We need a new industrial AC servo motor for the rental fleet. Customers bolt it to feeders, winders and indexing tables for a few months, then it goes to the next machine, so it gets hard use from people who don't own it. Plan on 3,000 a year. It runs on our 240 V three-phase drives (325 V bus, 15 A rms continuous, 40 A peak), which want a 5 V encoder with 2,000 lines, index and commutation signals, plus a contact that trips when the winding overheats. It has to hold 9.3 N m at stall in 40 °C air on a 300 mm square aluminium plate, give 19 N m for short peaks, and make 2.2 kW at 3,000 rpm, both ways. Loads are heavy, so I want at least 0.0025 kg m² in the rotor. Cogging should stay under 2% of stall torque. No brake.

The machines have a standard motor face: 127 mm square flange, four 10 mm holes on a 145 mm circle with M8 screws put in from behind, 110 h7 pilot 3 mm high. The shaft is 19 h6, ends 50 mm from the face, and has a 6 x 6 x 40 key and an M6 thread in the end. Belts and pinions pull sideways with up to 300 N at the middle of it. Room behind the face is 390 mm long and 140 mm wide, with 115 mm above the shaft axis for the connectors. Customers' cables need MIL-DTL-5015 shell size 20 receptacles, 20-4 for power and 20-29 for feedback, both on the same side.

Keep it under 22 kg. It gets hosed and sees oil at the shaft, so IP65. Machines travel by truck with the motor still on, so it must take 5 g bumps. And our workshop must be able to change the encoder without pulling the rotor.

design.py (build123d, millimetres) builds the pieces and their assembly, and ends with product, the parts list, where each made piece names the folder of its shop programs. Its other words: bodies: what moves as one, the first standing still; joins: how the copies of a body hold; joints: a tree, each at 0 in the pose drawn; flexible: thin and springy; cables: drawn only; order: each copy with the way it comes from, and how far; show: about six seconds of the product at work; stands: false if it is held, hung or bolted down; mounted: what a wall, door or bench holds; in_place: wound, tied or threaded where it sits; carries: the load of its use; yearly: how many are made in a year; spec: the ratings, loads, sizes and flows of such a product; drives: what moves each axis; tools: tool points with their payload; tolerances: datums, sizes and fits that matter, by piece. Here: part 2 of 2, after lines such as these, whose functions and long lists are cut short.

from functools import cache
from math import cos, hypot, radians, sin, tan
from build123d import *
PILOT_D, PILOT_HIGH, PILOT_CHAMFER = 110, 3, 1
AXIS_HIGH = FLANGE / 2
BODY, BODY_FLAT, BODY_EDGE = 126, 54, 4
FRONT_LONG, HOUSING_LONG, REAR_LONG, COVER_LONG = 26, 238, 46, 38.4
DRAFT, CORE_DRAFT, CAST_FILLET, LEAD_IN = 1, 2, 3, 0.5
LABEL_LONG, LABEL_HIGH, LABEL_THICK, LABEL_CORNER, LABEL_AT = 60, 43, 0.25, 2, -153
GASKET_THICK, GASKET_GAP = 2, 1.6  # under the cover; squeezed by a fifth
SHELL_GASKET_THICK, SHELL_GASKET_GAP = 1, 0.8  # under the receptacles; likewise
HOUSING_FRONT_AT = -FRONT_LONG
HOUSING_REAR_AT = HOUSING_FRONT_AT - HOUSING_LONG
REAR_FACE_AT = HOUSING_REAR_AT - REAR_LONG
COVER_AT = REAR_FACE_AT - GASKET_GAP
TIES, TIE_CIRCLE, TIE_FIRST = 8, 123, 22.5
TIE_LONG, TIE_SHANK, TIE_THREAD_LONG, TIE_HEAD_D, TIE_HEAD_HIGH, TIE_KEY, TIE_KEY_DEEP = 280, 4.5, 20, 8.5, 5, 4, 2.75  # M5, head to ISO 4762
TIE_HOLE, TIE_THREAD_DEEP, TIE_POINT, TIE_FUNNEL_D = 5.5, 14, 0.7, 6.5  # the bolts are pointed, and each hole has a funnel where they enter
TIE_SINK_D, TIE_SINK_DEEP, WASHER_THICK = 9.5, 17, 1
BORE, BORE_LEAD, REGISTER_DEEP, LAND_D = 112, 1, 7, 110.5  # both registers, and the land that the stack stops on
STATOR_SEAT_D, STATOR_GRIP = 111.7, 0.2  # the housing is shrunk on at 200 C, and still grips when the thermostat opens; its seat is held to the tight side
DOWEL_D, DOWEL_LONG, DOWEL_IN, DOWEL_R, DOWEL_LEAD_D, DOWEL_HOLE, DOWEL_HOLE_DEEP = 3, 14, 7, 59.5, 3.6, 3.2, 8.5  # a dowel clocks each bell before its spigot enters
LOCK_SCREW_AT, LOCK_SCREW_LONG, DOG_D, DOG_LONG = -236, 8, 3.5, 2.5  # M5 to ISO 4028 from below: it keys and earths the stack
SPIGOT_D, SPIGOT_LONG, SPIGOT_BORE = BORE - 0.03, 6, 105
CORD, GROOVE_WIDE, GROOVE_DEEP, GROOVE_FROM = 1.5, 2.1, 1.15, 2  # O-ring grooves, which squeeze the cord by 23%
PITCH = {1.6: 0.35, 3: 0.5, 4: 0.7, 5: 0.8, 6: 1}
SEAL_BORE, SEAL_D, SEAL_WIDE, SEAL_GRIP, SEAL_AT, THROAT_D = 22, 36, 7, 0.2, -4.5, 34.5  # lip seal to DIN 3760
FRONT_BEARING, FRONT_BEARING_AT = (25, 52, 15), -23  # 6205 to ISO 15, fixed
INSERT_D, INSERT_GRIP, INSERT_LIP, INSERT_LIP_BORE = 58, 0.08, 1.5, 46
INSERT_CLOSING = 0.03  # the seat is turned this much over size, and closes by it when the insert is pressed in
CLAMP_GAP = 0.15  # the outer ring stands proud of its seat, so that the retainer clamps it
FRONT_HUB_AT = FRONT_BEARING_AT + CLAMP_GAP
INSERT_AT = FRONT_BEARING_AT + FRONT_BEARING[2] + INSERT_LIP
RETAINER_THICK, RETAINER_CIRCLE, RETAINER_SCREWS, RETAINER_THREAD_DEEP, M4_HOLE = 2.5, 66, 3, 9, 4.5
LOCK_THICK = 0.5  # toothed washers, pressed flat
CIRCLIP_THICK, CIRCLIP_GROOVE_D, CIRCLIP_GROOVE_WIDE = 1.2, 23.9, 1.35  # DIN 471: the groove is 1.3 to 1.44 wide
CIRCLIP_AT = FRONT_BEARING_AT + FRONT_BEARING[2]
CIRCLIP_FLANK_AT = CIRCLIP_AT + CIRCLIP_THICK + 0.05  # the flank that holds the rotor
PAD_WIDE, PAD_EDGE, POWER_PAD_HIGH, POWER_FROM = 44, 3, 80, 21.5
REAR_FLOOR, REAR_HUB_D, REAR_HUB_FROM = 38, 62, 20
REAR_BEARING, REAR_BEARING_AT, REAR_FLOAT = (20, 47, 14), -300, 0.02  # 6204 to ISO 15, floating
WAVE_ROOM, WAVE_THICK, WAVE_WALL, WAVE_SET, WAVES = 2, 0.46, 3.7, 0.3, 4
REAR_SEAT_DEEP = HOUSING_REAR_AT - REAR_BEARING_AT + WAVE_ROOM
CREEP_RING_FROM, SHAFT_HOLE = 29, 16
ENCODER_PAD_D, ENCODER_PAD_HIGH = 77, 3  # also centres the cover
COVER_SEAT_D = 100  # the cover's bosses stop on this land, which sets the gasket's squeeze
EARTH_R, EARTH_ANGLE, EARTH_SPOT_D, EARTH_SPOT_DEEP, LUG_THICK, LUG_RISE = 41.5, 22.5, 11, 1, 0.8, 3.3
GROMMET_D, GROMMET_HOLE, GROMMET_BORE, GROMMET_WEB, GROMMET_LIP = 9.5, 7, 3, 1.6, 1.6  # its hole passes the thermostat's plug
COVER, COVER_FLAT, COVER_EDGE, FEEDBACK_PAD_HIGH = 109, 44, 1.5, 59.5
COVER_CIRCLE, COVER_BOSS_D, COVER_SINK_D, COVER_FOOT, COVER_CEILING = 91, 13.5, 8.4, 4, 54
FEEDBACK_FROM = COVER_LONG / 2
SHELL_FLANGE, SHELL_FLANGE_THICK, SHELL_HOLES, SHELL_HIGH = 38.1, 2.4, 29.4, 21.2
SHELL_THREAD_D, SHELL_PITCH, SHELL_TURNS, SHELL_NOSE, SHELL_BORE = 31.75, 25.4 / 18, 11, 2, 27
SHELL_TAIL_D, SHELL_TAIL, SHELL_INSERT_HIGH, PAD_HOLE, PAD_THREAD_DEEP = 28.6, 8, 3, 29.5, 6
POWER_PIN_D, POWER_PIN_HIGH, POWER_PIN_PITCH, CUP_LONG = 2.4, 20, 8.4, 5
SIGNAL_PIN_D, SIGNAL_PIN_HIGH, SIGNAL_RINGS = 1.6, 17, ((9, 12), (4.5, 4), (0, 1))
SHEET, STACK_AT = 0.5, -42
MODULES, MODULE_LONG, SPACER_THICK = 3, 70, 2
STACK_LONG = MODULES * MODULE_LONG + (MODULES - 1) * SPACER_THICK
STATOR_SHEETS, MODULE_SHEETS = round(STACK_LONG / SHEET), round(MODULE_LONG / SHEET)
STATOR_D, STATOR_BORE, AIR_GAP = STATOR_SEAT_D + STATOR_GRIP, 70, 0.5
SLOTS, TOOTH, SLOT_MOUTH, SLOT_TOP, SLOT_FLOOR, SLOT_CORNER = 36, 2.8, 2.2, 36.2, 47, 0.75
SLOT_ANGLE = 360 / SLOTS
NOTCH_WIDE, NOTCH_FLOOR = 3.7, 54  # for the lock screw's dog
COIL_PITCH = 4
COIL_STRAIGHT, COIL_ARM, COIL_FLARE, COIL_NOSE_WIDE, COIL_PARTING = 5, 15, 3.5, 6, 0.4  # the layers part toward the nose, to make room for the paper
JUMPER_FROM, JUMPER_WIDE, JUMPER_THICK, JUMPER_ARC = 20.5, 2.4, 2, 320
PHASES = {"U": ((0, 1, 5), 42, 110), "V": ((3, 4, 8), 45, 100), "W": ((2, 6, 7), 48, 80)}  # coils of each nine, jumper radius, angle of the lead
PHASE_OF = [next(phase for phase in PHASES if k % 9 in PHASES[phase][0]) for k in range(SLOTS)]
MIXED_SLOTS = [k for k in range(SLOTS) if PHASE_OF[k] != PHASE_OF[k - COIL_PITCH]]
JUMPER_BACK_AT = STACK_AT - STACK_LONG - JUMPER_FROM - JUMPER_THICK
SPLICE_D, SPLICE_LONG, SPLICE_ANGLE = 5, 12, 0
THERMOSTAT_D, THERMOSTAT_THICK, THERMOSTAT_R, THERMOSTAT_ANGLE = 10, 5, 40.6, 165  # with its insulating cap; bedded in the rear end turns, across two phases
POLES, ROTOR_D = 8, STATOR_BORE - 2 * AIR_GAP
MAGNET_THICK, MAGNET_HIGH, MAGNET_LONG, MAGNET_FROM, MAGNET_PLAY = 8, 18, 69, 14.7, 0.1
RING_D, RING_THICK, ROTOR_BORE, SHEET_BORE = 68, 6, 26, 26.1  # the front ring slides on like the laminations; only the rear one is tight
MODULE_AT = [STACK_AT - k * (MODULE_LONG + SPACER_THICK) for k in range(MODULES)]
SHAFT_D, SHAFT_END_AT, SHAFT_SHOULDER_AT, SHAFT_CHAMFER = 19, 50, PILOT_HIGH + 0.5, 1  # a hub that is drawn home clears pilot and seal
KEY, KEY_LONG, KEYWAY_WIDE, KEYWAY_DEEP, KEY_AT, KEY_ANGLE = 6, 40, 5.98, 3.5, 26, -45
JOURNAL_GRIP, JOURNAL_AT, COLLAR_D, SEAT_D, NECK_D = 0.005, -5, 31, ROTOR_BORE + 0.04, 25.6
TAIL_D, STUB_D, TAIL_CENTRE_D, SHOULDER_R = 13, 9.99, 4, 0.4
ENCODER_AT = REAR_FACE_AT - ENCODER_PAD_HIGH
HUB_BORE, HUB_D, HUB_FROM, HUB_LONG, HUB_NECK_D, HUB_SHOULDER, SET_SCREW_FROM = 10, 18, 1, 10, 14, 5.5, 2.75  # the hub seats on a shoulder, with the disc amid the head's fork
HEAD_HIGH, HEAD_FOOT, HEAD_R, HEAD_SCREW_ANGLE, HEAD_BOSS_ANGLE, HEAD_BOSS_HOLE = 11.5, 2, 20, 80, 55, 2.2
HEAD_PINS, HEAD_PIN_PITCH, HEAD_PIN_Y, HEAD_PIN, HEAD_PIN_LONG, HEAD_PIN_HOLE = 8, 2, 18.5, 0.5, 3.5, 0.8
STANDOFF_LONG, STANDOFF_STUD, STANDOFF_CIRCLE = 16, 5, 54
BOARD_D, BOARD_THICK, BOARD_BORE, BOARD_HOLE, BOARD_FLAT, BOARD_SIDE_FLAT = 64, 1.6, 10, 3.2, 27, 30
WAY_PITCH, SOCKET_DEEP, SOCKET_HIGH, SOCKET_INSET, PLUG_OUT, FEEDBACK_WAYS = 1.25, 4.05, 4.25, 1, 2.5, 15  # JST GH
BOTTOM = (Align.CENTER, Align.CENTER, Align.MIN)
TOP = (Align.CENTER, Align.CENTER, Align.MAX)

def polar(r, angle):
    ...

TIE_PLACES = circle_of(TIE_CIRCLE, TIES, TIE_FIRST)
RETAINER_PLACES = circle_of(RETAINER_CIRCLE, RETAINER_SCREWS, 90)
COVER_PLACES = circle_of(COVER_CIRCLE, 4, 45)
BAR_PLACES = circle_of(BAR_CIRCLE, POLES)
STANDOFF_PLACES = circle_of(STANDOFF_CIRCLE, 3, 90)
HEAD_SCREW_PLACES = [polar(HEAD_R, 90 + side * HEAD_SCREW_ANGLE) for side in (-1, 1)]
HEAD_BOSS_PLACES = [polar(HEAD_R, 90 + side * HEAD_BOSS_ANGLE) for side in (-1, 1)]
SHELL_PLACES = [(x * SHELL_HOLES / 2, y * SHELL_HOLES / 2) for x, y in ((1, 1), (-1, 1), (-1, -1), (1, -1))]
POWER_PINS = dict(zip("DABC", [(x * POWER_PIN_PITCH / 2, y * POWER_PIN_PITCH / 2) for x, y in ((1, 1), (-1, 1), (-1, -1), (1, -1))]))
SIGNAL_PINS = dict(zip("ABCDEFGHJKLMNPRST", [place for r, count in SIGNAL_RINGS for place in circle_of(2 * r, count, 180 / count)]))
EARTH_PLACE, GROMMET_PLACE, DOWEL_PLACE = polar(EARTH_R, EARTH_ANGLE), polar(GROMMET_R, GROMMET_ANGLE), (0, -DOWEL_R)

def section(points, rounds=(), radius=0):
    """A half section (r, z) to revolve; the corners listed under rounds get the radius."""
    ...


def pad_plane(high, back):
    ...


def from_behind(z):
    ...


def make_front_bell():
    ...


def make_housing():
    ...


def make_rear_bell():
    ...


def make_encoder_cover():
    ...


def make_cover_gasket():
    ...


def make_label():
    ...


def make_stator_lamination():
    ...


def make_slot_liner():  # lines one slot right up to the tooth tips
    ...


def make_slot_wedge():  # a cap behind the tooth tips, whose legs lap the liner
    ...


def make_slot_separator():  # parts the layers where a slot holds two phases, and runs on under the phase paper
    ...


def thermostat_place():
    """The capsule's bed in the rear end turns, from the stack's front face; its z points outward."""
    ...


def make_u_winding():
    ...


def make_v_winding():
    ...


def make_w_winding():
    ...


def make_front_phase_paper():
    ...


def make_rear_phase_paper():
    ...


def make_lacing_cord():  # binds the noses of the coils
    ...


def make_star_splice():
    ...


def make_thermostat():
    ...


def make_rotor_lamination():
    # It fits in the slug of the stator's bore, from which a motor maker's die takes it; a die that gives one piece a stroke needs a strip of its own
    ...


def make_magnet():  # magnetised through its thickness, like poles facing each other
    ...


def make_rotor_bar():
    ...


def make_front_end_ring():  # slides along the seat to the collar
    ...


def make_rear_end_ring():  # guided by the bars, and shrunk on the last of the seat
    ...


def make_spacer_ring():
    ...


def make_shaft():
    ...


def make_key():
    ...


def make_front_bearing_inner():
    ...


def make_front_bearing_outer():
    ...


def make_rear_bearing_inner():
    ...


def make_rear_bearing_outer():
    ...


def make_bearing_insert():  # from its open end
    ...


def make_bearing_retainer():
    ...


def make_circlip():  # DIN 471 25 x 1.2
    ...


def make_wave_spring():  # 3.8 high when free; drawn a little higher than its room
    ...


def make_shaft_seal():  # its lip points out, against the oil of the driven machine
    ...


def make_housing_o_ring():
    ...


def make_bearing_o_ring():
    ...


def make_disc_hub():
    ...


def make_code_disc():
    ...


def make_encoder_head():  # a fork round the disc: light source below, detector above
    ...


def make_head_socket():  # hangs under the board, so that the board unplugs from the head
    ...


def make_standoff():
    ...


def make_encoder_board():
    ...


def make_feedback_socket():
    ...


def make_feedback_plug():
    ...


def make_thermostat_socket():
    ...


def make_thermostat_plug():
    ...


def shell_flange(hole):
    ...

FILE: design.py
def shell():
    """The barrel carries the coupling thread, between an undercut and a plain nose. Its turns are drawn as rings"""
    crest, bore, tail = SHELL_THREAD_D / 2, SHELL_BORE / 2, SHELL_TAIL_D / 2
    root, start = crest - SHELL_PITCH / 2, SHELL_HIGH - SHELL_NOSE - SHELL_TURNS * SHELL_PITCH
    ridges = [(r, start + (k + part) * SHELL_PITCH) for k in range(SHELL_TURNS) for r, part in ((root, 0.1), (crest, 0.4), (crest, 0.6), (root, 0.9))]
    with BuildPart() as body:
        extrude(shell_flange(SHELL_BORE), amount=SHELL_FLANGE_THICK)
        revolve(section([(root, SHELL_HIGH), (bore, SHELL_HIGH), (bore, -SHELL_TAIL), (tail - LEAD_IN, -SHELL_TAIL), (tail, LEAD_IN - SHELL_TAIL), (tail, 0), (root, 0), *ridges], [0, 1], LEAD_IN), Axis.Z)
        with Locations((0, -bore, SHELL_INSERT_HIGH)):  # polarising key
            Box(1.8, 2, SHELL_HIGH - SHELL_INSERT_HIGH - 4, align=BOTTOM)
    return body.part


def insert(places, pin_d):
    with BuildPart() as body:
        with Locations((0, 0, -SHELL_TAIL)):
            Cylinder(SHELL_BORE / 2, SHELL_TAIL + SHELL_INSERT_HIGH, align=BOTTOM)
        with Locations(*places):
            Hole(pin_d / 2)
    return body.part


def pin(d, high):
    with BuildPart() as body:
        with Locations((0, 0, -SHELL_TAIL)):
            Cylinder(d / 2, SHELL_TAIL + high, align=BOTTOM)
            Cylinder(0.75 * d, CUP_LONG, align=TOP)  # solder cup
        fillet(body.edges().sort_by(Axis.Z)[-1], 0.4 * d)
    return body.part


def make_power_receptacle():
    return shell()


def make_feedback_receptacle():
    return shell()


def make_power_insert():
    return insert(POWER_PINS.values(), POWER_PIN_D)


def make_feedback_insert():
    return insert(SIGNAL_PINS.values(), SIGNAL_PIN_D)


def make_power_pin():
    return pin(POWER_PIN_D, POWER_PIN_HIGH)


def make_feedback_pin():
    return pin(SIGNAL_PIN_D, SIGNAL_PIN_HIGH)


def make_receptacle_gasket():  # MS52000
    with BuildPart() as gasket:
        extrude(shell_flange(PAD_HOLE), amount=SHELL_GASKET_THICK)
    return gasket.part


def make_earth_lug():  # M4 ring lug for 2.5 mm2, its barrel toward +y
    with BuildPart() as lug:
        with BuildSketch():
            Circle(4)
            Rectangle(3.6, 5, align=(Align.CENTER, Align.MIN))
            Circle(4.3 / 2, mode=Mode.SUBTRACT)
        extrude(amount=LUG_THICK)
        with Locations((0, 4.5, 0)):
            Box(3.6, 1, LUG_RISE, align=BOTTOM)
        with Locations((0, 8.5, LUG_RISE)):
            Cylinder(2.1, 8, rotation=(90, 0, 0))
    return lug.part


def make_grommet():
    bore, neck, r, back, front = GROMMET_BORE / 2, GROMMET_HOLE / 2, GROMMET_D / 2, -GROMMET_LIP, GROMMET_WEB + GROMMET_LIP
    with BuildPart() as grommet:
        revolve(section([(bore, back), (r, back), (r, 0), (neck, 0), (neck, GROMMET_WEB), (r, GROMMET_WEB), (r, front), (bore, front)], [1, 6], 1.2), Axis.Z)
    return grommet.part


# ---- Screws ----
def cap_screw(d, long, head, key):
    with BuildPart() as screw:
        Cylinder(head / 2, d, align=BOTTOM)
        Cylinder(d / 2, long, align=TOP)
        chamfer(screw.edges().sort_by(Axis.Z)[-1], d / 10)
        chamfer(screw.edges().sort_by(Axis.Z)[0], 0.12 * d)
        with BuildSketch(Plane.XY.offset(d)):
            RegularPolygon(key / 2, 6, major_radius=False)
        extrude(amount=-0.55 * d, mode=Mode.SUBTRACT)
    return screw.part


def pan_screw():
    with BuildPart() as screw:
        Cylinder(5.6 / 2, 2.4, align=BOTTOM)
        fillet(screw.edges().sort_by(Axis.Z)[-1], 1.3)
        Cylinder(3 / 2, 8, align=TOP)
        chamfer(screw.edges().sort_by(Axis.Z)[0], 0.36)
        with BuildSketch(Plane.XY.offset(2.4)):
            Rectangle(2.9, 0.7)
            Rectangle(0.7, 2.9)
        extrude(amount=-1.4, mode=Mode.SUBTRACT)
    return screw.part


def make_tie_bolt():  # tightened to 2.3 N m; its shank is the blank that the thread is rolled up from
    head, shank, crest, start = TIE_HEAD_D / 2, TIE_SHANK / 2, 5 / 2, TIE_THREAD_LONG - TIE_LONG
    with BuildPart() as bolt:
        revolve(section([(0, TIE_HEAD_HIGH), (head, TIE_HEAD_HIGH), (head, 0), (shank, 0), (shank, start), (crest, start),
                         (crest, TIE_POINT - TIE_LONG), (crest - TIE_POINT, -TIE_LONG), (0, -TIE_LONG)], [1, 2, 3], 0.3), Axis.Z)
        with BuildSketch(Plane.XY.offset(TIE_HEAD_HIGH)):
            RegularPolygon(TIE_KEY / 2, 6, major_radius=False)
        extrude(amount=-TIE_KEY_DEEP, mode=Mode.SUBTRACT)
    return bolt.part


def make_tie_washer():
    with BuildPart() as washer:
        Cylinder(9 / 2, WASHER_THICK, align=BOTTOM)
        Hole(5.3 / 2)
    return washer.part


def make_cover_seal():  # closes the way in under a cover screw's head
    with BuildPart() as washer:
        Cylinder(7 / 2, WASHER_THICK, align=BOTTOM)
        Hole(M4_HOLE / 2)
    return washer.part


def lock_washer():
    with BuildPart() as washer:
        with BuildSketch():
            Circle(8 / 2)
            Circle(4.3 / 2, mode=Mode.SUBTRACT)
            with PolarLocations(8 / 2, 8):
                Rectangle(2, 1.2, mode=Mode.SUBTRACT)
        extrude(amount=LOCK_THICK)
    return washer.part


def make_retainer_lock_washer():
    return lock_washer()


def make_earth_lock_washer():
    return lock_washer()


def make_retainer_screw():  # tightened to 1.5 N m
    return cap_screw(4, 10, 7, 3)


def make_earth_screw():
    return cap_screw(4, 8, 7, 3)


def make_cover_screw():
    return cap_screw(4, 12, 7, 3)


def make_head_screw():
    return cap_screw(1.6, 5, 3, 1.5)


def make_receptacle_screw():
    return pan_screw()


def make_board_screw():
    return pan_screw()


def make_set_screw():
    with BuildPart() as screw:
        Cylinder(3 / 2, 4, align=TOP)
        chamfer(screw.edges().sort_by(Axis.Z)[0], 0.36)
        with BuildSketch():
            RegularPolygon(1.5 / 2, 6, major_radius=False)
        extrude(amount=-1.56, mode=Mode.SUBTRACT)
    return screw.part


def make_lock_screw():  # from the tip of its dog
    with BuildPart() as screw:
        revolve(section([(0, 0), (DOG_D / 2, 0), (DOG_D / 2, DOG_LONG), (5 / 2, DOG_LONG + LEAD_IN), (5 / 2, LOCK_SCREW_LONG), (0, LOCK_SCREW_LONG)]), Axis.Z)
        with BuildSketch(Plane.XY.offset(LOCK_SCREW_LONG)):
            RegularPolygon(2.5 / 2, 6, major_radius=False)
        extrude(amount=-3, mode=Mode.SUBTRACT)
    return screw.part


def make_dowel():
    with BuildPart() as dowel:
        Cylinder(DOWEL_D / 2, DOWEL_LONG, align=BOTTOM)
        chamfer(dowel.edges().filter_by(GeomType.CIRCLE), 0.3)
    return dowel.part


# ---- Places ----
MOTOR = Plane((0, 0, AXIS_HIGH), x_dir=(0, 1, 0), z_dir=(1, 0, 0)).location
ROTOR = MOTOR * Rot(0, 0, KEY_ANGLE)
ENCODER = MOTOR * from_behind(ENCODER_AT).location
BOARD = ENCODER * Pos(0, 0, STANDOFF_LONG)
FEEDBACK_SOCKET = BOARD * Pos(0, SOCKET_INSET - BOARD_FLAT, BOARD_THICK)
THERMOSTAT_SOCKET = BOARD * Pos(BOARD_SIDE_FLAT - SOCKET_INSET, 0, BOARD_THICK) * Rot(0, 0, 90)
POWER = MOTOR * pad_plane(POWER_PAD_HIGH + SHELL_GASKET_GAP, POWER_FROM - HOUSING_REAR_AT).location
FEEDBACK = MOTOR * pad_plane(FEEDBACK_PAD_HIGH + SHELL_GASKET_GAP, FEEDBACK_FROM - COVER_AT).location
EARTH = MOTOR * Pos(*EARTH_PLACE, HOUSING_REAR_AT - REAR_FLOOR - EARTH_SPOT_DEEP) * Rot(0, 0, EARTH_ANGLE + 180)
GROMMET = MOTOR * Pos(*GROMMET_PLACE, HOUSING_REAR_AT - REAR_FLOOR - GROMMET_WEB)
SPLICE = MOTOR * Rot(0, 0, SPLICE_ANGLE) * Pos(PHASES["V"][1], 0, JUMPER_BACK_AT - SPLICE_D / 2)
THERMOSTAT = MOTOR * Pos(0, 0, STACK_AT) * thermostat_place()
RETAINER_SEAT_AT = FRONT_BEARING_AT - RETAINER_THICK - LOCK_THICK
TIE_SEAT_AT = REAR_FACE_AT + TIE_SINK_DEEP
COVER_SEAL_AT = COVER_AT - COVER_FOOT - WASHER_THICK
SHELL_GASKET_BITE = (SHELL_GASKET_THICK - SHELL_GASKET_GAP) / 2
O_RING_FROM = GROOVE_FROM + GROOVE_WIDE / 2
HEAD_BACK = Rot(180, 0, 0)

if __name__ == "__main__":
    stator_sheet, rotor_sheet, liner, wedge = make_stator_lamination(), make_rotor_lamination(), make_slot_liner(), make_slot_wedge()
    separator, lacing, magnet, bar, spacer, dowel = make_slot_separator(), make_lacing_cord(), make_magnet(), make_rotor_bar(), make_spacer_ring(), make_dowel()
    tie_bolt, tie_washer, housing_ring, standoff = make_tie_bolt(), make_tie_washer(), make_housing_o_ring(), make_standoff()
    retainer_washer, retainer_screw, head_screw, board_screw = make_retainer_lock_washer(), make_retainer_screw(), make_head_screw(), make_board_screw()
    cover_seal, cover_screw = make_cover_seal(), make_cover_screw()
    power_pin, feedback_pin, shell_gasket, shell_screw = make_power_pin(), make_feedback_pin(), make_receptacle_gasket(), make_receptacle_screw()
    slots = [MOTOR * Rot(0, 0, k * SLOT_ANGLE) * Pos(0, 0, STACK_AT - STACK_LONG / 2) for k in range(SLOTS)]
    assembly = Compound(children=[
        MOTOR * Pos(0, 0, HOUSING_FRONT_AT) * make_housing(),  # Housing-1
        MOTOR * make_front_bell(),  # Front bell-1
        MOTOR * Pos(0, 0, HOUSING_REAR_AT) * make_rear_bell(),  # Rear bell-1
        MOTOR * Pos(0, 0, COVER_AT) * make_encoder_cover(),  # Encoder cover-1
        MOTOR * Pos(0, 0, COVER_AT) * make_cover_gasket(),  # Cover gasket-1
        Location((LABEL_AT, -BODY / 2, AXIS_HIGH), (90, 0, 0)) * make_label(),  # Label-1
        *[MOTOR * Pos(0, 0, STACK_AT - (k + 1) * SHEET) * stator_sheet for k in range(STATOR_SHEETS)],  # Stator lamination
        *[slot * liner for slot in slots],  # Slot liner
        *[slot * wedge for slot in slots],  # Slot wedge
        *[slots[k] * separator for k in MIXED_SLOTS],  # Slot separator
        MOTOR * Pos(0, 0, STACK_AT) * make_u_winding(),  # U winding-1
        MOTOR * Pos(0, 0, STACK_AT) * make_v_winding(),  # V winding-1
        MOTOR * Pos(0, 0, STACK_AT) * make_w_winding(),  # W winding-1
        MOTOR * Pos(0, 0, STACK_AT) * make_front_phase_paper(),  # Front phase paper-1
        MOTOR * Pos(0, 0, STACK_AT) * make_rear_phase_paper(),  # Rear phase paper-1
        *[MOTOR * Pos(0, 0, at) * lacing for at in (STACK_AT + COIL_ARM, STACK_AT - STACK_LONG - COIL_ARM)],  # Lacing cord
        SPLICE * make_star_splice(),  # Star splice-1
        THERMOSTAT * make_thermostat(),  # Thermostat-1
        MOTOR * Pos(0, -NOTCH_FLOOR, LOCK_SCREW_AT) * Rot(90, 0, 0) * make_lock_screw(),  # Lock screw-1
        *[MOTOR * Pos(*DOWEL_PLACE, at) * dowel for at in (HOUSING_FRONT_AT - DOWEL_IN, HOUSING_REAR_AT + DOWEL_IN - DOWEL_LONG)],  # Dowel
        ROTOR * make_shaft(),  # Shaft-1
        ROTOR * Pos(SHAFT_D / 2 - KEYWAY_DEEP, 0, KEY_AT) * Rot(0, 90, 0) * make_key(),  # Key-1
        *[ROTOR * Pos(0, 0, at - (k + 1) * SHEET) * rotor_sheet for at in MODULE_AT for k in range(MODULE_SHEETS)],  # Rotor lamination
        *[ROTOR * Rot(0, 0, 360 * (k + 0.5) / POLES) * Pos(MAGNET_FROM, 0, at - MODULE_LONG / 2) * magnet for at in MODULE_AT for k in range(POLES)],  # Magnet
        *[ROTOR * Pos(x, y, STACK_AT - STACK_LONG - RING_THICK) * bar for x, y in BAR_PLACES],  # Rotor bar
        ROTOR * Pos(0, 0, STACK_AT) * make_front_end_ring(),  # Front end ring-1
        ROTOR * Pos(0, 0, STACK_AT - STACK_LONG - RING_THICK) * make_rear_end_ring(),  # Rear end ring-1
        *[ROTOR * Pos(0, 0, at) * spacer for at in MODULE_AT[1:]],  # Spacer ring
        MOTOR * Pos(0, 0, FRONT_HUB_AT) * make_bearing_insert(),  # Bearing insert-1
        MOTOR * Pos(0, 0, FRONT_BEARING_AT) * make_front_bearing_outer(),  # Front bearing outer-1
        ROTOR * Pos(0, 0, FRONT_BEARING_AT) * make_front_bearing_inner(),  # Front bearing inner-1
        MOTOR * Pos(0, 0, FRONT_BEARING_AT - RETAINER_THICK) * make_bearing_retainer(),  # Bearing retainer-1
        *[MOTOR * Pos(x, y, RETAINER_SEAT_AT) * retainer_washer for x, y in RETAINER_PLACES],  # Retainer lock washer
        *[MOTOR * Pos(x, y, RETAINER_SEAT_AT) * HEAD_BACK * retainer_screw for x, y in RETAINER_PLACES],  # Retainer screw
        ROTOR * Pos(0, 0, CIRCLIP_AT) * make_circlip(),  # Circlip-1
        MOTOR * Pos(0, 0, SEAL_AT) * make_shaft_seal(),  # Shaft seal-1
        MOTOR * Pos(0, 0, REAR_BEARING_AT) * make_rear_bearing_outer(),  # Rear bearing outer-1
        ROTOR * Pos(0, 0, REAR_BEARING_AT) * make_rear_bearing_inner(),  # Rear bearing inner-1
        MOTOR * Pos(0, 0, REAR_BEARING_AT - WAVE_ROOM - WAVE_SET / 2) * make_wave_spring(),  # Wave spring-1
        MOTOR * Pos(0, 0, HOUSING_REAR_AT - CREEP_RING_FROM) * make_bearing_o_ring(),  # Bearing O-ring-1
        *[MOTOR * Pos(0, 0, at) * housing_ring for at in (HOUSING_FRONT_AT - O_RING_FROM, HOUSING_REAR_AT + O_RING_FROM)],  # Housing O-ring
        *[MOTOR * Pos(x, y, TIE_SEAT_AT - WASHER_THICK) * tie_washer for x, y in TIE_PLACES],  # Tie washer
        *[MOTOR * Pos(x, y, TIE_SEAT_AT - WASHER_THICK) * HEAD_BACK * tie_bolt for x, y in TIE_PLACES],  # Tie bolt
        EARTH * make_earth_lug(),  # Earth lug-1
        EARTH * Pos(0, 0, LUG_THICK) * make_earth_lock_washer(),  # Earth lock washer-1
        EARTH * Pos(0, 0, LUG_THICK + LOCK_THICK) * make_earth_screw(),  # Earth screw-1
        GROMMET * make_grommet(),  # Grommet-1
        ENCODER * Pos(0, 0, HUB_FROM) * make_disc_hub(),  # Disc hub-1
        ENCODER * Pos(0, 0, HUB_FROM + HUB_SHOULDER) * make_code_disc(),  # Code disc-1
        ENCODER * Pos(0, -STUB_D / 2 - 4, HUB_FROM + SET_SCREW_FROM) * Rot(90, 0, 0) * make_set_screw(),  # Set screw-1
        ENCODER * make_encoder_head(),  # Encoder head-1
        *[ENCODER * Pos(x, y, HEAD_FOOT) * head_screw for x, y in HEAD_SCREW_PLACES],  # Head screw
        *[ENCODER * Pos(x, y, 0) * standoff for x, y in STANDOFF_PLACES],  # Standoff
        BOARD * make_encoder_board(),  # Encoder board-1
        *[BOARD * Pos(x, y, BOARD_THICK) * board_screw for x, y in STANDOFF_PLACES],  # Board screw
        BOARD * Pos(0, HEAD_PIN_Y, 0) * make_head_socket(),  # Head socket-1
        FEEDBACK_SOCKET * make_feedback_socket(),  # Feedback socket-1
        FEEDBACK_SOCKET * make_feedback_plug(),  # Feedback plug-1
        THERMOSTAT_SOCKET * make_thermostat_socket(),  # Thermostat socket-1
        THERMOSTAT_SOCKET * make_thermostat_plug(),  # Thermostat plug-1
        *[MOTOR * Pos(x, y, COVER_SEAL_AT) * cover_seal for x, y in COVER_PLACES],  # Cover seal
        *[MOTOR * Pos(x, y, COVER_SEAL_AT) * HEAD_BACK * cover_screw for x, y in COVER_PLACES],  # Cover screw
        POWER * make_power_receptacle(),  # Power receptacle-1
        POWER * make_power_insert(),  # Power insert-1
        *[POWER * Pos(x, y, 0) * power_pin for x, y in POWER_PINS.values()],  # Power pin
        FEEDBACK * make_feedback_receptacle(),  # Feedback receptacle-1
        FEEDBACK * make_feedback_insert(),  # Feedback insert-1
        *[FEEDBACK * Pos(x, y, 0) * feedback_pin for x, y in SIGNAL_PINS.values()],  # Feedback pin
        *[pad * Pos(0, 0, -SHELL_GASKET_GAP - SHELL_GASKET_BITE) * shell_gasket for pad in (POWER, FEEDBACK)],  # Receptacle gasket
        *[pad * Pos(x, y, SHELL_FLANGE_THICK) * shell_screw for pad in (POWER, FEEDBACK) for x, y in SHELL_PLACES],  # Receptacle screw
    ])


def copies(piece, last, first=1):
    return [f"{piece}-{k}" for k in range(first, last + 1)]


def spot(frame, point, way):
    """A point of a cable and its heading there, both given in a frame."""
    at = (frame * Pos(*point)).position
    return ["frame", list(at), list(((frame * Pos(*point) * Pos(*way)).position - at).normalized())]


def jumper_end(phase, angle, way):
    return spot(MOTOR * Rot(0, 0, angle), (PHASES[phase][1], 0, JUMPER_BACK_AT), way)


def cup(pad, place, way):
    return spot(pad, (*place, -SHELL_TAIL - CUP_LONG), (0, 0, way))


# Service loops in the rear bell, which let the power receptacle lift 30 mm for soldering: radius, angle, depth from the joint face and heading.
LOOPS = {"A": [(39, 126, 27, (-0.4, 0.1, -1)), (35, 118, 35, (-0.2, -1, -0.4)), (44, 94, 34, (1, -0.7, -0.1))],
         "B": [(44, 120, 23, (-0.1, 0.5, -1)), (43, 118, 33, (0, -0.9, -1)), (52, 92, 28, (0.8, -0.5, 1))],
         "C": [(44, 55, 24, (-0.6, -0.5, -1)), (38, 60, 34, (-0.3, 1, -0.6)), (53, 83, 28, (1, 0, 0.9))],
         "D": [(44, -9, 27, (-0.3, -0.3, 1)), (35, 14, 13, (0, 1, 0)), (37, 74, 30, (0.3, 1, 0))]}


def power_lead(start, contact, colour):
    """2.5 mm2 in ETFE."""
    loop = [spot(MOTOR * Rot(0, 0, angle), (r, 0, HOUSING_REAR_AT - deep), way) for r, angle, deep, way in LOOPS[contact]]
    return {"d": 2.6, "finish": f"{colour} plastic", "through": [start, *loop, cup(POWER, POWER_PINS[contact], 1)]}


# Ways 1 to 15 of the feedback plug: net on the board, contact of the receptacle, colour of the wire.
FEEDBACK_WIRES = [("+5V", "J", "red"), ("+5V", "K", "red"), ("GND", "L", "black"), ("GND", "M", "black"), ("A+", "A", "green"), ("A-", "B", "brown"), ("B+", "C", "blue"), ("B-", "D", "grey"),
                  ("I+", "E", "yellow"), ("I-", "F", "orange"), ("HALL_A", "T", "white"), ("HALL_B", "N", "white"), ("HALL_C", "P", "white"), ("TS+", "R", "yellow"), ("TS-", "S", "yellow")]


def feedback_wire(way, contact, colour):
    """From the plug, in a service loop behind the board, up to the receptacle."""
    x, z, loop = (way - (FEEDBACK_WAYS - 1) / 2) * WAY_PITCH, SOCKET_HIGH / 2, 6
    return {"d": 0.9, "finish": f"{colour} plastic", "through": [
        spot(FEEDBACK_SOCKET, (x, -PLUG_OUT, z), (0, -1, 0)), spot(FEEDBACK_SOCKET, (x, -PLUG_OUT - loop - 1, z + loop), (0, 0, 1)), spot(FEEDBACK_SOCKET, (x, -PLUG_OUT, z + 2 * loop), (0, 1, 0)),
        spot(FEEDBACK_SOCKET, (x, BOARD_FLAT + 12, z + 2 * loop), (0, 1, 0)), cup(FEEDBACK, SIGNAL_PINS[contact], 1)]}


def thermostat_wire(side):
    """From the capsule, through the grommet, to its plug."""
    y = side * WAY_PITCH / 2
    return {"d": 1.1, "finish": "yellow plastic", "through": [
        spot(THERMOSTAT, (THERMOSTAT_D / 2, y, -THERMOSTAT_THICK / 2), (1, 0, 0)), spot(GROMMET, (0, y, 5), (0, 0, -1)), spot(GROMMET, (0, y, -9), (0, 0, -1)),
        spot(THERMOSTAT_SOCKET, (7 + y, -PLUG_OUT - 10, -1), (-1, 0, 0.8)), spot(THERMOSTAT_SOCKET, (y, -PLUG_OUT, SOCKET_HIGH / 2), (0, 1, 0))]}


FORWARD, BACKWARD, UP = [1, 0, 0], [-1, 0, 0], [0, 0, 1]
KEY_WAY = [0, *polar(1, KEY_ANGLE)]
STATOR_STACK, ROTOR_STACK = copies("Stator lamination", STATOR_SHEETS), copies("Rotor lamination", MODULES * MODULE_SHEETS)
MODULE_STACKS = [ROTOR_STACK[k * MODULE_SHEETS:(k + 1) * MODULE_SHEETS] for k in range(MODULES)]
MODULE_MAGNETS = [copies("Magnet", (k + 1) * POLES, k * POLES + 1) for k in range(MODULES)]
WINDINGS, PAPERS = [f"{phase} winding-1" for phase in PHASES], ["Front phase paper-1", "Rear phase paper-1"]
END_RINGS, SEPARATORS = ["Front end ring-1", "Rear end ring-1"], copies("Slot separator", len(MIXED_SLOTS))
POWER_UNIT = "MS3102E20-4P box receptacle, 4 size 12 contacts, 23 A 500 V"
FEEDBACK_UNIT = "MS3102E20-29P box receptacle, 17 size 16 contacts"
LOCK_WASHER = {"bought": "toothed lock washer DIN 6797 A 4.3", "material": "spring steel", "finish": "zinc steel", "grams": 0.1}
PAPER_SHEET = "aramid phase paper 0.2 mm, 5 kV, for the end turns"
WIRE = "enamelled copper winding wire 3 x 0.8 mm, 41 m, for one 240 V 9 A stator phase of 72 turns"


def put(what, way, travel):
    return {"put": [what] if isinstance(what, str) else what, "from": way, "travel": travel}


def stacked(sheets):
    return [{"put": sheets[:1]}, *[put(sheet, BACKWARD, 2) for sheet in sheets[1:]]]


def on_bars(module):
    """A module's laminations are dropped over the bars, and its magnets bonded in."""
    free = MODULE_AT[module] - STACK_AT + STACK_LONG + RING_THICK + 2
    return [*[put(sheet, BACKWARD, free - k * SHEET) for k, sheet in enumerate(MODULE_STACKS[module])], put(MODULE_MAGNETS[module], BACKWARD, free)]


def bearing(number, sizes, grams):
    """One ring of a ball bearing; the outer one counts with the balls, cage and shields."""
    return {"bought": f"deep groove ball bearing {number}-2Z C3, {' x '.join(map(str, sizes))}", "material": "bearing steel 100Cr6", "finish": "steel", "grams": grams}


def threads(d, start, end, male=False):
    return {"male": male, "d": d, "pitch": PITCH[d], "from": start, "to": end}


def fit(d, z, size, position=0.02, ra=0.8):
    return {"at": [0, d / 2, z], "size": size, "position": position, "ra": ra}


def placed(hole, z, position):
    return {"at": [*hole, z], "position": position}


def level(d, z, band):
    return {"at": [0, d / 2, z], "place": band}


product = {
    "name": "Brushless AC servo motor",
    "yearly": 3000,
    "pieces": {
        "Housing": {"folder": "housing", "material": "aluminium 6063-T6", "finish": "#2f3133 paint", "inside": "aluminium",
                    "threads": [threads(5, [0, -BODY / 2, LOCK_SCREW_AT - HOUSING_FRONT_AT], [0, -STATOR_SEAT_D / 2, LOCK_SCREW_AT - HOUSING_FRONT_AT])]},
        # The paint is masked off the machined faces, so the mounting face and pilot are bare metal
        "Front bell": {"folder": "front_bell", "material": "aluminium A356", "finish": "#2f3133 paint", "inside": "aluminium",
                       "threads": [threads(5, [x, y, HOUSING_FRONT_AT], [x, y, HOUSING_FRONT_AT + TIE_THREAD_DEEP]) for x, y in TIE_PLACES]},
        "Rear bell": {"folder": "rear_bell", "material": "aluminium A356", "finish": "#2f3133 paint"},
        "Encoder cover": {"folder": "encoder_cover", "material": "aluminium A380", "finish": "#2f3133 paint"},
        "Cover gasket": {"folder": "cover_gasket", "material": "rubber NBR", "finish": "black rubber"},
        "Label": {"folder": "label", "material": "PET", "finish": "#d2d2cb plastic"},
        "Stator lamination": {"folder": "stator_lamination", "material": "electrical steel M400-50A", "finish": "steel"},
        "Slot liner": {"folder": "slot_liner", "material": "PET", "finish": "#e9e2c8 plastic", "flexible": True},
        "Slot wedge": {"folder": "slot_wedge", "material": "PET", "finish": "#e9e2c8 plastic", "flexible": True},
        "Slot separator": {"folder": "slot_separator", "material": "PET", "finish": "#e9e2c8 plastic", "flexible": True},
        # Only the wire and paper of the windings are bought: the maker winds, inserts, laces and impregnates them
        "Front phase paper": {"bought": PAPER_SHEET + ", front", "material": "card", "finish": "#e9e2c8 plastic", "grams": 1.5, "flexible": True},
        "Rear phase paper": {"bought": PAPER_SHEET + ", rear", "material": "card", "finish": "#e9e2c8 plastic", "grams": 1.5, "flexible": True},
        "U winding": {"bought": WIRE + ", U", "material": "copper", "finish": "copper", "grams": 550},
        "V winding": {"bought": WIRE + ", V", "material": "copper", "finish": "copper", "grams": 550},
        "W winding": {"bought": WIRE + ", W", "material": "copper", "finish": "copper", "grams": 550},
        "Lacing cord": {"bought": "braided polyester lacing cord 1.5 mm", "material": "fabric", "finish": "#efe8d2 fabric", "grams": 1},
        "Star splice": {"bought": "insulated closed-end crimp splice, 6 mm2", "material": "copper", "finish": "yellow plastic", "grams": 1.5},

        # Cap and leads are the protective barrier between the winding and the low-voltage feedback circuit
        "Thermostat": {"bought": "winding thermostat, normally closed, opens at 135 +-5 C, 250 V 2.5 A, cap and leads with reinforced insulation 4 kV", "material": "steel", "finish": "white plastic", "grams": 2},
        "Lock screw": {"bought": "set screw with dog point ISO 4028 M5 x 8, A2", "material": "stainless steel 304", "finish": "stainless steel", "grams": 0.8,
                       "threads": [threads(5, [0, 0, DOG_LONG], [0, 0, LOCK_SCREW_LONG], True)]},
        "Dowel": {"bought": "ISO2338 3x14"},
        "Shaft": {"folder": "shaft", "material": "stainless steel 303", "finish": "stainless steel"},
        "Key": {"bought": "parallel key DIN 6885 A 6 x 6 x 40", "material": "steel C45", "finish": "steel", "grams": 11},
        "Rotor lamination": {"folder": "rotor_lamination", "material": "electrical steel M400-50A", "finish": "steel"},
        "Magnet": {"bought": "sintered ferrite block magnet Y40 (0.45 T) 69 x 18 x 8", "material": "ferrite", "finish": "#3d3d42 paint", "grams": 49},
        "Rotor bar": {"folder": "rotor_bar", "material": "phenolic laminate", "finish": "#9aa86a plastic"},
        "Front end ring": {"folder": "front_end_ring", "material": "stainless steel 303", "finish": "stainless steel"},
        "Rear end ring": {"folder": "rear_end_ring", "material": "stainless steel 303", "finish": "stainless steel"},
        "Spacer ring": {"folder": "spacer_ring", "material": "stainless steel 304", "finish": "stainless steel"},
        "Bearing insert": {"folder": "bearing_insert", "material": "mild steel S235", "finish": "steel"},
        "Front bearing outer": bearing(6205, FRONT_BEARING, 90),  # both bearings are shielded and greased for life; C3 leaves them clearance on the hot stainless shaft
        "Front bearing inner": bearing(6205, FRONT_BEARING, 40),
        "Bearing retainer": {"folder": "bearing_retainer", "material": "structural steel S355", "finish": "zinc steel"},
        "Retainer lock washer": LOCK_WASHER,
        "Retainer screw": {"bought": "ISO4762 M4x10"},
        "Circlip": {"bought": "circlip DIN 471 25 x 1.2", "material": "spring steel", "finish": "blackened steel", "grams": 2, "flexible": True},
        "Shaft seal": {"bought": "radial lip seal DIN 3760 A 22 x 36 x 7 NBR", "material": "rubber NBR", "finish": "#1b1714 rubber", "grams": 7},
        "Rear bearing outer": bearing(6204, REAR_BEARING, 75),
        "Rear bearing inner": bearing(6204, REAR_BEARING, 30),
        "Wave spring": {"bought": "bearing preload wave spring SSB-0185 for a 47 bore, 129 N at 2 mm", "material": "spring steel", "finish": "blackened steel", "grams": 1.7, "flexible": True},
        "Bearing O-ring": {"bought": "ORING 47x1.5", "material": "rubber NBR"},
        "Housing O-ring": {"bought": "ORING 109x1.5", "material": "rubber NBR"},
        "Tie washer": {"bought": "small washer ISO 7092 M5 A2", "material": "stainless steel 304", "finish": "stainless steel", "grams": 0.3},
        "Tie bolt": {"folder": "tie_bolt", "material": "stainless steel 304", "finish": "stainless steel", "threads": [threads(5, [0, 0, TIE_THREAD_LONG - TIE_LONG], [0, 0, -TIE_LONG], True)]},
        "Earth lug": {"bought": "crimp ring terminal M4 for 2.5 mm2, protective earth", "material": "copper", "finish": "tin", "grams": 1},
        "Earth lock washer": LOCK_WASHER,
        "Earth screw": {"bought": "ISO4762 M4x8"},
        "Grommet": {"bought": "rubber grommet, bore 3, for a 7 hole in a 1.6 wall", "material": "rubber NBR", "finish": "black rubber", "grams": 0.3},
        "Disc hub": {"folder": "disc_hub", "material": "aluminium 6061-T6", "finish": "aluminium"},
        "Code disc": {"bought": "encoder code disc 32 x 14, 2000 lines, index and 8-pole commutation tracks", "material": "glass", "finish": "chrome", "grams": 1.1},
        "Set screw": {"bought": "ISO4026 M3x4"},
        "Encoder head": {"bought": "six-channel optical encoder module, 5 V 60 mA, 2000 lines with commutation, rated to 120 C", "material": "PBT-GF30", "finish": "dark grey plastic", "grams": 5},
        "Head screw": {"bought": "ISO4762 M1.6x5"},
        "Standoff": {"bought": "hexagon spacer M3 x 16, male and female", "material": "brass", "finish": "brass", "grams": 3.3,
                     "threads": [threads(3, [0, 0, 0], [0, 0, -STANDOFF_STUD], True), threads(3, [0, 0, STANDOFF_LONG], [0, 0, STANDOFF_LONG - 8])]},
        "Encoder board": {"folder": "encoder_board", "material": "FR4", "finish": "green plastic"},
        "Board screw": {"bought": "ISO7045 M3x8"},
        "Head socket": {"bought": "socket strip, 8 ways at 2 mm, 1 A", "material": "PA6", "finish": "black plastic", "grams": 0.3},
        "Feedback socket": {"bought": "JST SM15B-GHS-TB socket, 15 ways, 1 A", "material": "PA6", "finish": "#efe8d2 plastic", "grams": 0.6},
        "Feedback plug": {"bought": "JST GHR-15V-S keyed plug, 15 ways, 1 A", "material": "PA6", "finish": "white plastic", "grams": 0.4},
        "Thermostat socket": {"bought": "JST SM02B-GHS-TB socket, 2 ways, 1 A", "material": "PA6", "finish": "#efe8d2 plastic", "grams": 0.15},
        "Thermostat plug": {"bought": "JST GHR-02V-S keyed plug, 2 ways, 1 A", "material": "PA6", "finish": "white plastic", "grams": 0.1},
        "Cover seal": {"bought": "bonded sealing washer M4, 7 x 4.5 x 1, with a nitrile lip", "material": "steel", "finish": "zinc steel", "grams": 0.1},
        "Cover screw": {"bought": "ISO4762 M4x12"},
        "Power receptacle": {"bought": POWER_UNIT, "material": "aluminium", "finish": "#92948b paint", "grams": 19},
        "Power insert": {"bought": POWER_UNIT, "material": "bakelite", "finish": "#4c4f4c plastic", "grams": 9},
        "Power pin": {"bought": POWER_UNIT, "material": "brass", "finish": "silver", "grams": 1.4},
        "Feedback receptacle": {"bought": FEEDBACK_UNIT, "material": "aluminium", "finish": "#a08a62 paint", "grams": 19},
        "Feedback insert": {"bought": FEEDBACK_UNIT, "material": "bakelite", "finish": "#4a3a20 plastic", "grams": 9},
        "Feedback pin": {"bought": FEEDBACK_UNIT, "material": "brass", "finish": "silver", "grams": 0.5},
        "Receptacle gasket": {"bought": "receptacle flange gasket MS52000, shell size 20", "material": "rubber NBR", "finish": "black rubber", "grams": 0.9},
        "Receptacle screw": {"bought": "ISO7045 M3x8", "finish": "blackened steel"},
    },
    "bodies": {
        "frame": ["Housing-1"],
        "rotor": ["Shaft-1", "Key-1", "Circlip-1", "Front bearing inner-1", "Rear bearing inner-1", *ROTOR_STACK, *copies("Magnet", MODULES * POLES), *copies("Rotor bar", POLES),
                  *END_RINGS, *copies("Spacer ring", MODULES - 1), "Disc hub-1", "Code disc-1", "Set screw-1"],
    },
    "joins": [
        *[[sheet, "Housing-1", "press"] for sheet in STATOR_STACK],  # shrunk in; the registers get their last cut afterwards, true to the stator's bore
        *[[sheet, behind, "weld"] for sheet, behind in zip(STATOR_STACK, STATOR_STACK[1:])],  # four seams in the grooves of the back
        *[[name, "Housing-1", "press"] for name in copies("Dowel", 2)],
        ["Lock screw-1", "Housing-1", "glue"],  # thread sealant
        *[[name, "Shaft-1", "glue"] for name in (*ROTOR_STACK, "Front end ring-1")],  # retaining compound; the tab carries the torque
        *[[f"{piece}-{k + 1}", f"{PHASE_OF[k - back]} winding-1", "glue"] for k in range(SLOTS) for piece, back in (("Slot liner", COIL_PITCH), ("Slot wedge", 0))],  # impregnating resin, here and in the next two lines
        *[[name, f"{PHASE_OF[k]} winding-1", "glue"] for name, k in zip(SEPARATORS, MIXED_SLOTS)],
        *[[name, "U winding-1", "glue"] for name in PAPERS],
        *[[name, STATOR_STACK[0], "glue"] for name in copies("Slot liner", SLOTS)],
        *[[cord, name, "tie"] for cord in copies("Lacing cord", 2) for name in WINDINGS],
        ["Star splice-1", "V winding-1", "glue"], ["Thermostat-1", "U winding-1", "glue"], ["Thermostat-1", "W winding-1", "glue"],  # laced into the end turns and impregnated with them
        *[[magnet_name, stack[MODULE_SHEETS // 2], "glue"] for stack, magnets in zip(MODULE_STACKS, MODULE_MAGNETS) for magnet_name in magnets],  # epoxy along the whole module
        *[[bar_name, ring, "glue"] for bar_name in copies("Rotor bar", POLES) for ring in END_RINGS],
        *[[name, "Shaft-1", "press"] for name in ("Rear end ring-1", "Front bearing inner-1", "Rear bearing inner-1", "Key-1")],  # the end ring is shrunk on hot
        ["Circlip-1", "Shaft-1", "snap"],
        ["Bearing insert-1", "Front bell-1", "press"], ["Shaft seal-1", "Front bell-1", "press"],
        ["Bearing O-ring-1", "Rear bearing outer-1", "press"],  # only squeezed on it: the ring can't creep round, but still slides endwise
        *[[screw, "Encoder cover-1", "glue"] for screw in copies("Receptacle screw", 8, 5)],  # thread sealant, as these holes go through the wall
        *[[screw, post, "glue"] for screw, post in zip(copies("Board screw", 3), copies("Standoff", 3))],  # thread lock, here and in the next two lines
        *[[name, "Rear bell-1", "glue"] for name in (*copies("Standoff", 3), *copies("Head screw", 2))],
        ["Set screw-1", "Disc hub-1", "glue"],
        ["Code disc-1", "Disc hub-1", "glue"],  # set under a microscope before the glue cures, until its tracks run within 0.01 of the hub's bore
        ["Cover gasket-1", "Encoder cover-1", "glue"], ["Label-1", "Housing-1", "glue"],  # both are self-adhesive
        *[[name, "Encoder board-1", "solder"] for name in ("Feedback socket-1", "Thermostat socket-1", "Head socket-1")],
        ["Feedback plug-1", "Feedback socket-1", "press"], ["Thermostat plug-1", "Thermostat socket-1", "press"],  # each is held by its latch
    ],
    "joints": [{"name": "shaft", "type": "hinge", "on": "frame", "moves": "rotor", "at": [0, 0, AXIS_HIGH], "axis": FORWARD}],
    "drives": [{"joint": "shaft", "by": ["U winding-1", "Magnet-1"], "rated": 9.3, "peak": 19, "speed": 18000, "brake": False}],
    "tools": [{"on": "Shaft-1", "at": [KEY_AT, 0, AXIS_HIGH], "payload_kg": 30}],
    # Power: three phases, 240 V, 9 A rms (11 with hot magnets) and 26 A peak, from the drive's 325 V bus, by contacts A, B, C and 2.5 mm2 leads to the windings, which meet in the star splice.
    # Earth: contact D, by a 2.5 mm2 lead to its own screw in the rear bell.
    # Encoder: 5 V, 0.25 A from the drive, by contacts J, K (plus) and L, M (common) to the board, which feeds the head and drives A, B, index (A to F) and commutation (T, N, P).
    # Thermostat: by its own plug, the board and contacts R, S to the drive's trip input. No brake or fan; the stop circuit is the drive's.
    "cables": [
        *[power_lead(jumper_end(phase, PHASES[phase][2], (0, turn, -0.6)), contact, colour) for phase, turn, contact, colour in (("U", 1, "A", "red"), ("V", 1, "B", "white"), ("W", -1, "C", "black"))],
        power_lead(spot(EARTH, (0, 12.5, LUG_RISE), (0, 1, 0)), "D", "green"),
        *[{"d": 1.8, "finish": "yellow plastic", "through": [jumper_end(phase, PHASES[phase][2] + JUMPER_ARC, (0, -1, -0.6)), spot(SPLICE, ((PHASES[phase][1] - PHASES["V"][1]) / 2, SPLICE_LONG / 2, 0), (0, -1, 0))]}
          for phase in PHASES],
        *[thermostat_wire(side) for side in (-1, 1)],
        *[feedback_wire(way, contact, colour) for way, (_, contact, colour) in enumerate(FEEDBACK_WIRES)],
    ],
    # The stator is impregnated and the rotor magnetised and balanced before they go in. Separators and paper go in between the layers as the coils are laid.
    # The thermostat's plug is led through the rear bell, and its grommet pushed home, before the bell goes on. Leads are soldered before their receptacle is screwed down.
    # The head is centred on the hub with a gauge, and the set screw is tightened once the disc is aligned with the back EMF
    "order": [
        {"group": "stator", "steps": [
            *stacked(STATOR_STACK), put(copies("Slot liner", SLOTS), BACKWARD, 225), put(SEPARATORS, BACKWARD, 230), *[{"put": [name], "in_place": "wound"} for name in (*WINDINGS, *PAPERS)],
            put(copies("Slot wedge", SLOTS), BACKWARD, 245), put("Star splice-1", BACKWARD, 10),
            {"put": ["Thermostat-1"], "path": [[0, *polar(-THERMOSTAT_THICK, THERMOSTAT_ANGLE)], [-20, 0, 0]]}, {"put": copies("Lacing cord", 2), "in_place": "tied"}]},
        {"group": "core", "steps": [
            {"put": ["Front end ring-1"]}, put(copies("Rotor bar", POLES), BACKWARD, 10),
            *on_bars(0), put("Spacer ring-1", BACKWARD, 155), *on_bars(1), put("Spacer ring-2", BACKWARD, 85), *on_bars(2)]},
        {"group": "front end", "steps": [
            {"put": ["Front bell-1"]}, put("Bearing insert-1", BACKWARD, 30), put(["Front bearing outer-1", "Front bearing inner-1"], BACKWARD, 30), put("Bearing retainer-1", BACKWARD, 15),
            put(copies("Retainer lock washer", RETAINER_SCREWS), BACKWARD, 10), put(copies("Retainer screw", RETAINER_SCREWS), BACKWARD, 20), put("Housing O-ring-1", BACKWARD, 10)]},
        {"group": "rotor", "steps": [
            {"put": ["Shaft-1"]}, put("@core", BACKWARD, 295), put("Rear end ring-1", BACKWARD, 70), put(["Rear bearing outer-1", "Rear bearing inner-1"], BACKWARD, 40),
            put("@front end", FORWARD, 85), put("Circlip-1", FORWARD, 60), put("Shaft seal-1", FORWARD, 60)]},
        {"group": "rear end", "steps": [
            {"put": ["Rear bell-1"]}, put("Wave spring-1", FORWARD, 50), put("Bearing O-ring-1", FORWARD, 40), put("Housing O-ring-2", FORWARD, 10), put("Grommet-1", BACKWARD, 15),
            put("Earth lug-1", FORWARD, 50), put("Earth lock washer-1", FORWARD, 50), put("Earth screw-1", FORWARD, 60)]},
        {"group": "code wheel", "steps": [{"put": ["Disc hub-1"]}, put("Code disc-1", BACKWARD, 8), put("Set screw-1", [0, 0, -1], 15)]},
        {"group": "board", "steps": [{"put": ["Encoder board-1"]}, put(["Feedback socket-1", "Thermostat socket-1"], BACKWARD, 5), put("Head socket-1", FORWARD, 5)]},
        {"group": "cover", "steps": [
            {"put": ["Encoder cover-1"]}, put("Cover gasket-1", FORWARD, 5), put("Receptacle gasket-2", UP, 5), put(["Feedback receptacle-1", "Feedback insert-1", *copies("Feedback pin", len(SIGNAL_PINS))], UP, 20), put(copies("Receptacle screw", 8, 5), UP, 30)]},
        {"put": ["Housing-1"]}, put("@stator", BACKWARD, 245), put("Lock screw-1", [0, 0, -1], 15), put("Dowel-1", FORWARD, 10), put("Dowel-2", BACKWARD, 10),
        put("@rotor", FORWARD, 300), put("@rear end", BACKWARD, 70),
        put(copies("Tie washer", TIES), BACKWARD, 25), put(copies("Tie bolt", TIES), BACKWARD, 315),
        put("Receptacle gasket-1", UP, 5), put(["Power receptacle-1", "Power insert-1", *copies("Power pin", len(POWER_PINS))], UP, 20), put(copies("Receptacle screw", 4), UP, 30),
        put(["@code wheel", "Encoder head-1"], BACKWARD, 20), put(copies("Head screw", 2), BACKWARD, 20), put(copies("Standoff", 3), BACKWARD, 25), put("@board", BACKWARD, 10), put(copies("Board screw", 3), BACKWARD, 15),
        put("Feedback plug-1", [0, 0, -1], 40), put("Thermostat plug-1", [0, -1, 0], 40),
        put("@cover", BACKWARD, 30), put(copies("Cover seal", 4), BACKWARD, 40), put(copies("Cover screw", 4), BACKWARD, 50),
        put("Label-1", [0, -1, 0], 5), put("Key-1", KEY_WAY, 10),
    ],
    "show": [{"move": {"shaft": 180}, "seconds": 1}, {"move": {"shaft": 90}, "seconds": 0.7}, {"move": {"shaft": 1170}, "seconds": 2.8, "steady": True}, {"move": {"shaft": 720}, "seconds": 1.5}],
    "tolerances": {
        "Shaft": {"general": "ISO 2768-mK", "datums": [[0, COLLAR_D / 2 - 1, FRONT_BEARING_AT], [0, FRONT_BEARING[0] / 2, FRONT_BEARING_AT + 5]], "features": [
            fit(SHAFT_D, KEY_AT, "h6", 0.02, 0.4), fit(SEAL_BORE, JOURNAL_AT + 3, "h8", 0.02, 0.4), fit(FRONT_BEARING[0], FRONT_BEARING_AT + 5, "js5", 0.02, 0.4),
            fit(SEAT_D, MODULE_AT[1], "js6"), fit(REAR_BEARING[0], REAR_BEARING_AT + 5, "js5", 0.02, 0.4), fit(STUB_D, ENCODER_AT - 5, "js5", 0.016, 0.4),
            level(NECK_D - 3, REAR_BEARING_AT + REAR_BEARING[2], 0.1), level(TAIL_D - 1.5, ENCODER_AT - HUB_FROM, 0.1),
            {"at": [0, CIRCLIP_GROOVE_D / 2, CIRCLIP_AT + CIRCLIP_THICK / 2], "size": "h12"}, *[level(CIRCLIP_GROOVE_D + 0.5, CIRCLIP_FLANK_AT - z, 0.03) for z in (0, CIRCLIP_GROOVE_WIDE)]]},
        "Front bell": {"general": "ISO 2768-mK", "datums": [[0, PILOT_D / 2 + 4, 0], [0, PILOT_D / 2, 1]], "features": [
            fit(PILOT_D, 1, "h7", 0.04, 1.6), fit(INSERT_D, INSERT_AT - 5, "JS6", 0.03, 1.6), fit(SEAL_D, SEAL_AT + 3, "H8", 0.05, 1.6), fit(SPIGOT_D, HOUSING_FRONT_AT - 1, "h7", 0.03, 1.6),
            level(INSERT_D - 4, INSERT_AT, 0.03), level(INSERT_D + 2, FRONT_HUB_AT, 0.03), level(BORE + 8, HOUSING_FRONT_AT, 0.05), placed(DOWEL_PLACE, HOUSING_FRONT_AT + 3, 0.08)]},
        "Rear bell": {"general": "ISO 2768-mK", "datums": [[0, BORE / 2 + 4, 0], [0, SPIGOT_D / 2, 1]], "features": [
            fit(SPIGOT_D, 1, "h7", 0.03, 1.6), fit(REAR_BEARING[1] + REAR_FLOAT, -REAR_HUB_FROM - 4, "JS6", 0.03), level(REAR_BEARING[1] - 4, -REAR_SEAT_DEEP, 0.05),
            level(COVER_SEAT_D + 6, -REAR_LONG, 0.03), level(COVER_SEAT_D - 6, -REAR_LONG - GASKET_GAP, 0.03), level(ENCODER_PAD_D - 6, -REAR_LONG - ENCODER_PAD_HIGH, 0.05),
            placed(DOWEL_PLACE, -3, 0.08), *[placed(place, -REAR_LONG - ENCODER_PAD_HIGH + 1, 0.08) for place in HEAD_BOSS_PLACES]]},
        "Housing": {"general": "ISO 2768-mK", "datums": [[0, BORE / 2 + 4, 0], [0, BORE / 2, -3]], "features": [
            fit(BORE, -3, "H7", 0.05, 1.6), fit(BORE, 3 - HOUSING_LONG, "H7", 0.05, 1.6), fit(STATOR_SEAT_D, -HOUSING_LONG / 2, [-0.035, 0], 0.04, 1.6), level(BORE + 8, -HOUSING_LONG, 0.1),
            *[{**placed(DOWEL_PLACE, z, 0.08), "size": "H7"} for z in (-3, 3 - HOUSING_LONG)]]},
        # One die repeats far closer than this, and the housing's seat is bored to give each lot of stacks its grip
        "Stator lamination": {"features": [{"at": [0, STATOR_D / 2, SHEET / 2], "size": [-0.05, 0.06]}]},
        "Bearing insert": {"general": "ISO 2768-mK", "datums": [[0, INSERT_D / 2 - 3, INSERT_AT - FRONT_HUB_AT], [0, (INSERT_D + INSERT_GRIP) / 2, 5]], "features": [
            fit(FRONT_BEARING[1] + INSERT_CLOSING, 5, "H6"), fit(INSERT_D + INSERT_GRIP, 5, "js6"), level(FRONT_BEARING[1] - 3, FRONT_BEARING[2] - CLAMP_GAP, 0.03)]},
        "Front end ring": {"general": "ISO 2768-mK", "features": [fit(SHEET_BORE, RING_THICK / 2, "H8")]},
        "Rear end ring": {"general": "ISO 2768-mK", "features": [fit(ROTOR_BORE, RING_THICK / 2, "H6")]},
        "Disc hub": {"general": "ISO 2768-fH", "features": [fit(HUB_BORE, HUB_LONG - 2, "H6", 0.01), level(HUB_D - 2, HUB_SHOULDER, 0.05)]},
    },
    "stands": False,
    "mounted": ["Front bell-1"],
    "carries": [{"on": ["Shaft-1"], "newtons": 300}],
    "spec": {"size": [400, 127, 165.5], "grams": 19000, "volts": 240, "watts": 2200, "ip": 65, "rpm": 3000,
             "mates": [["Front bell-1", "PCD 145"], ["Shaft-1", "M6"]],
             "loads": [{"joint": "shaft", "newton_metres": 19}, {"on": "Shaft-1", "newtons": 300, "way": [0, 0, -1], "at": [KEY_AT, 0, AXIS_HIGH]}]},
}
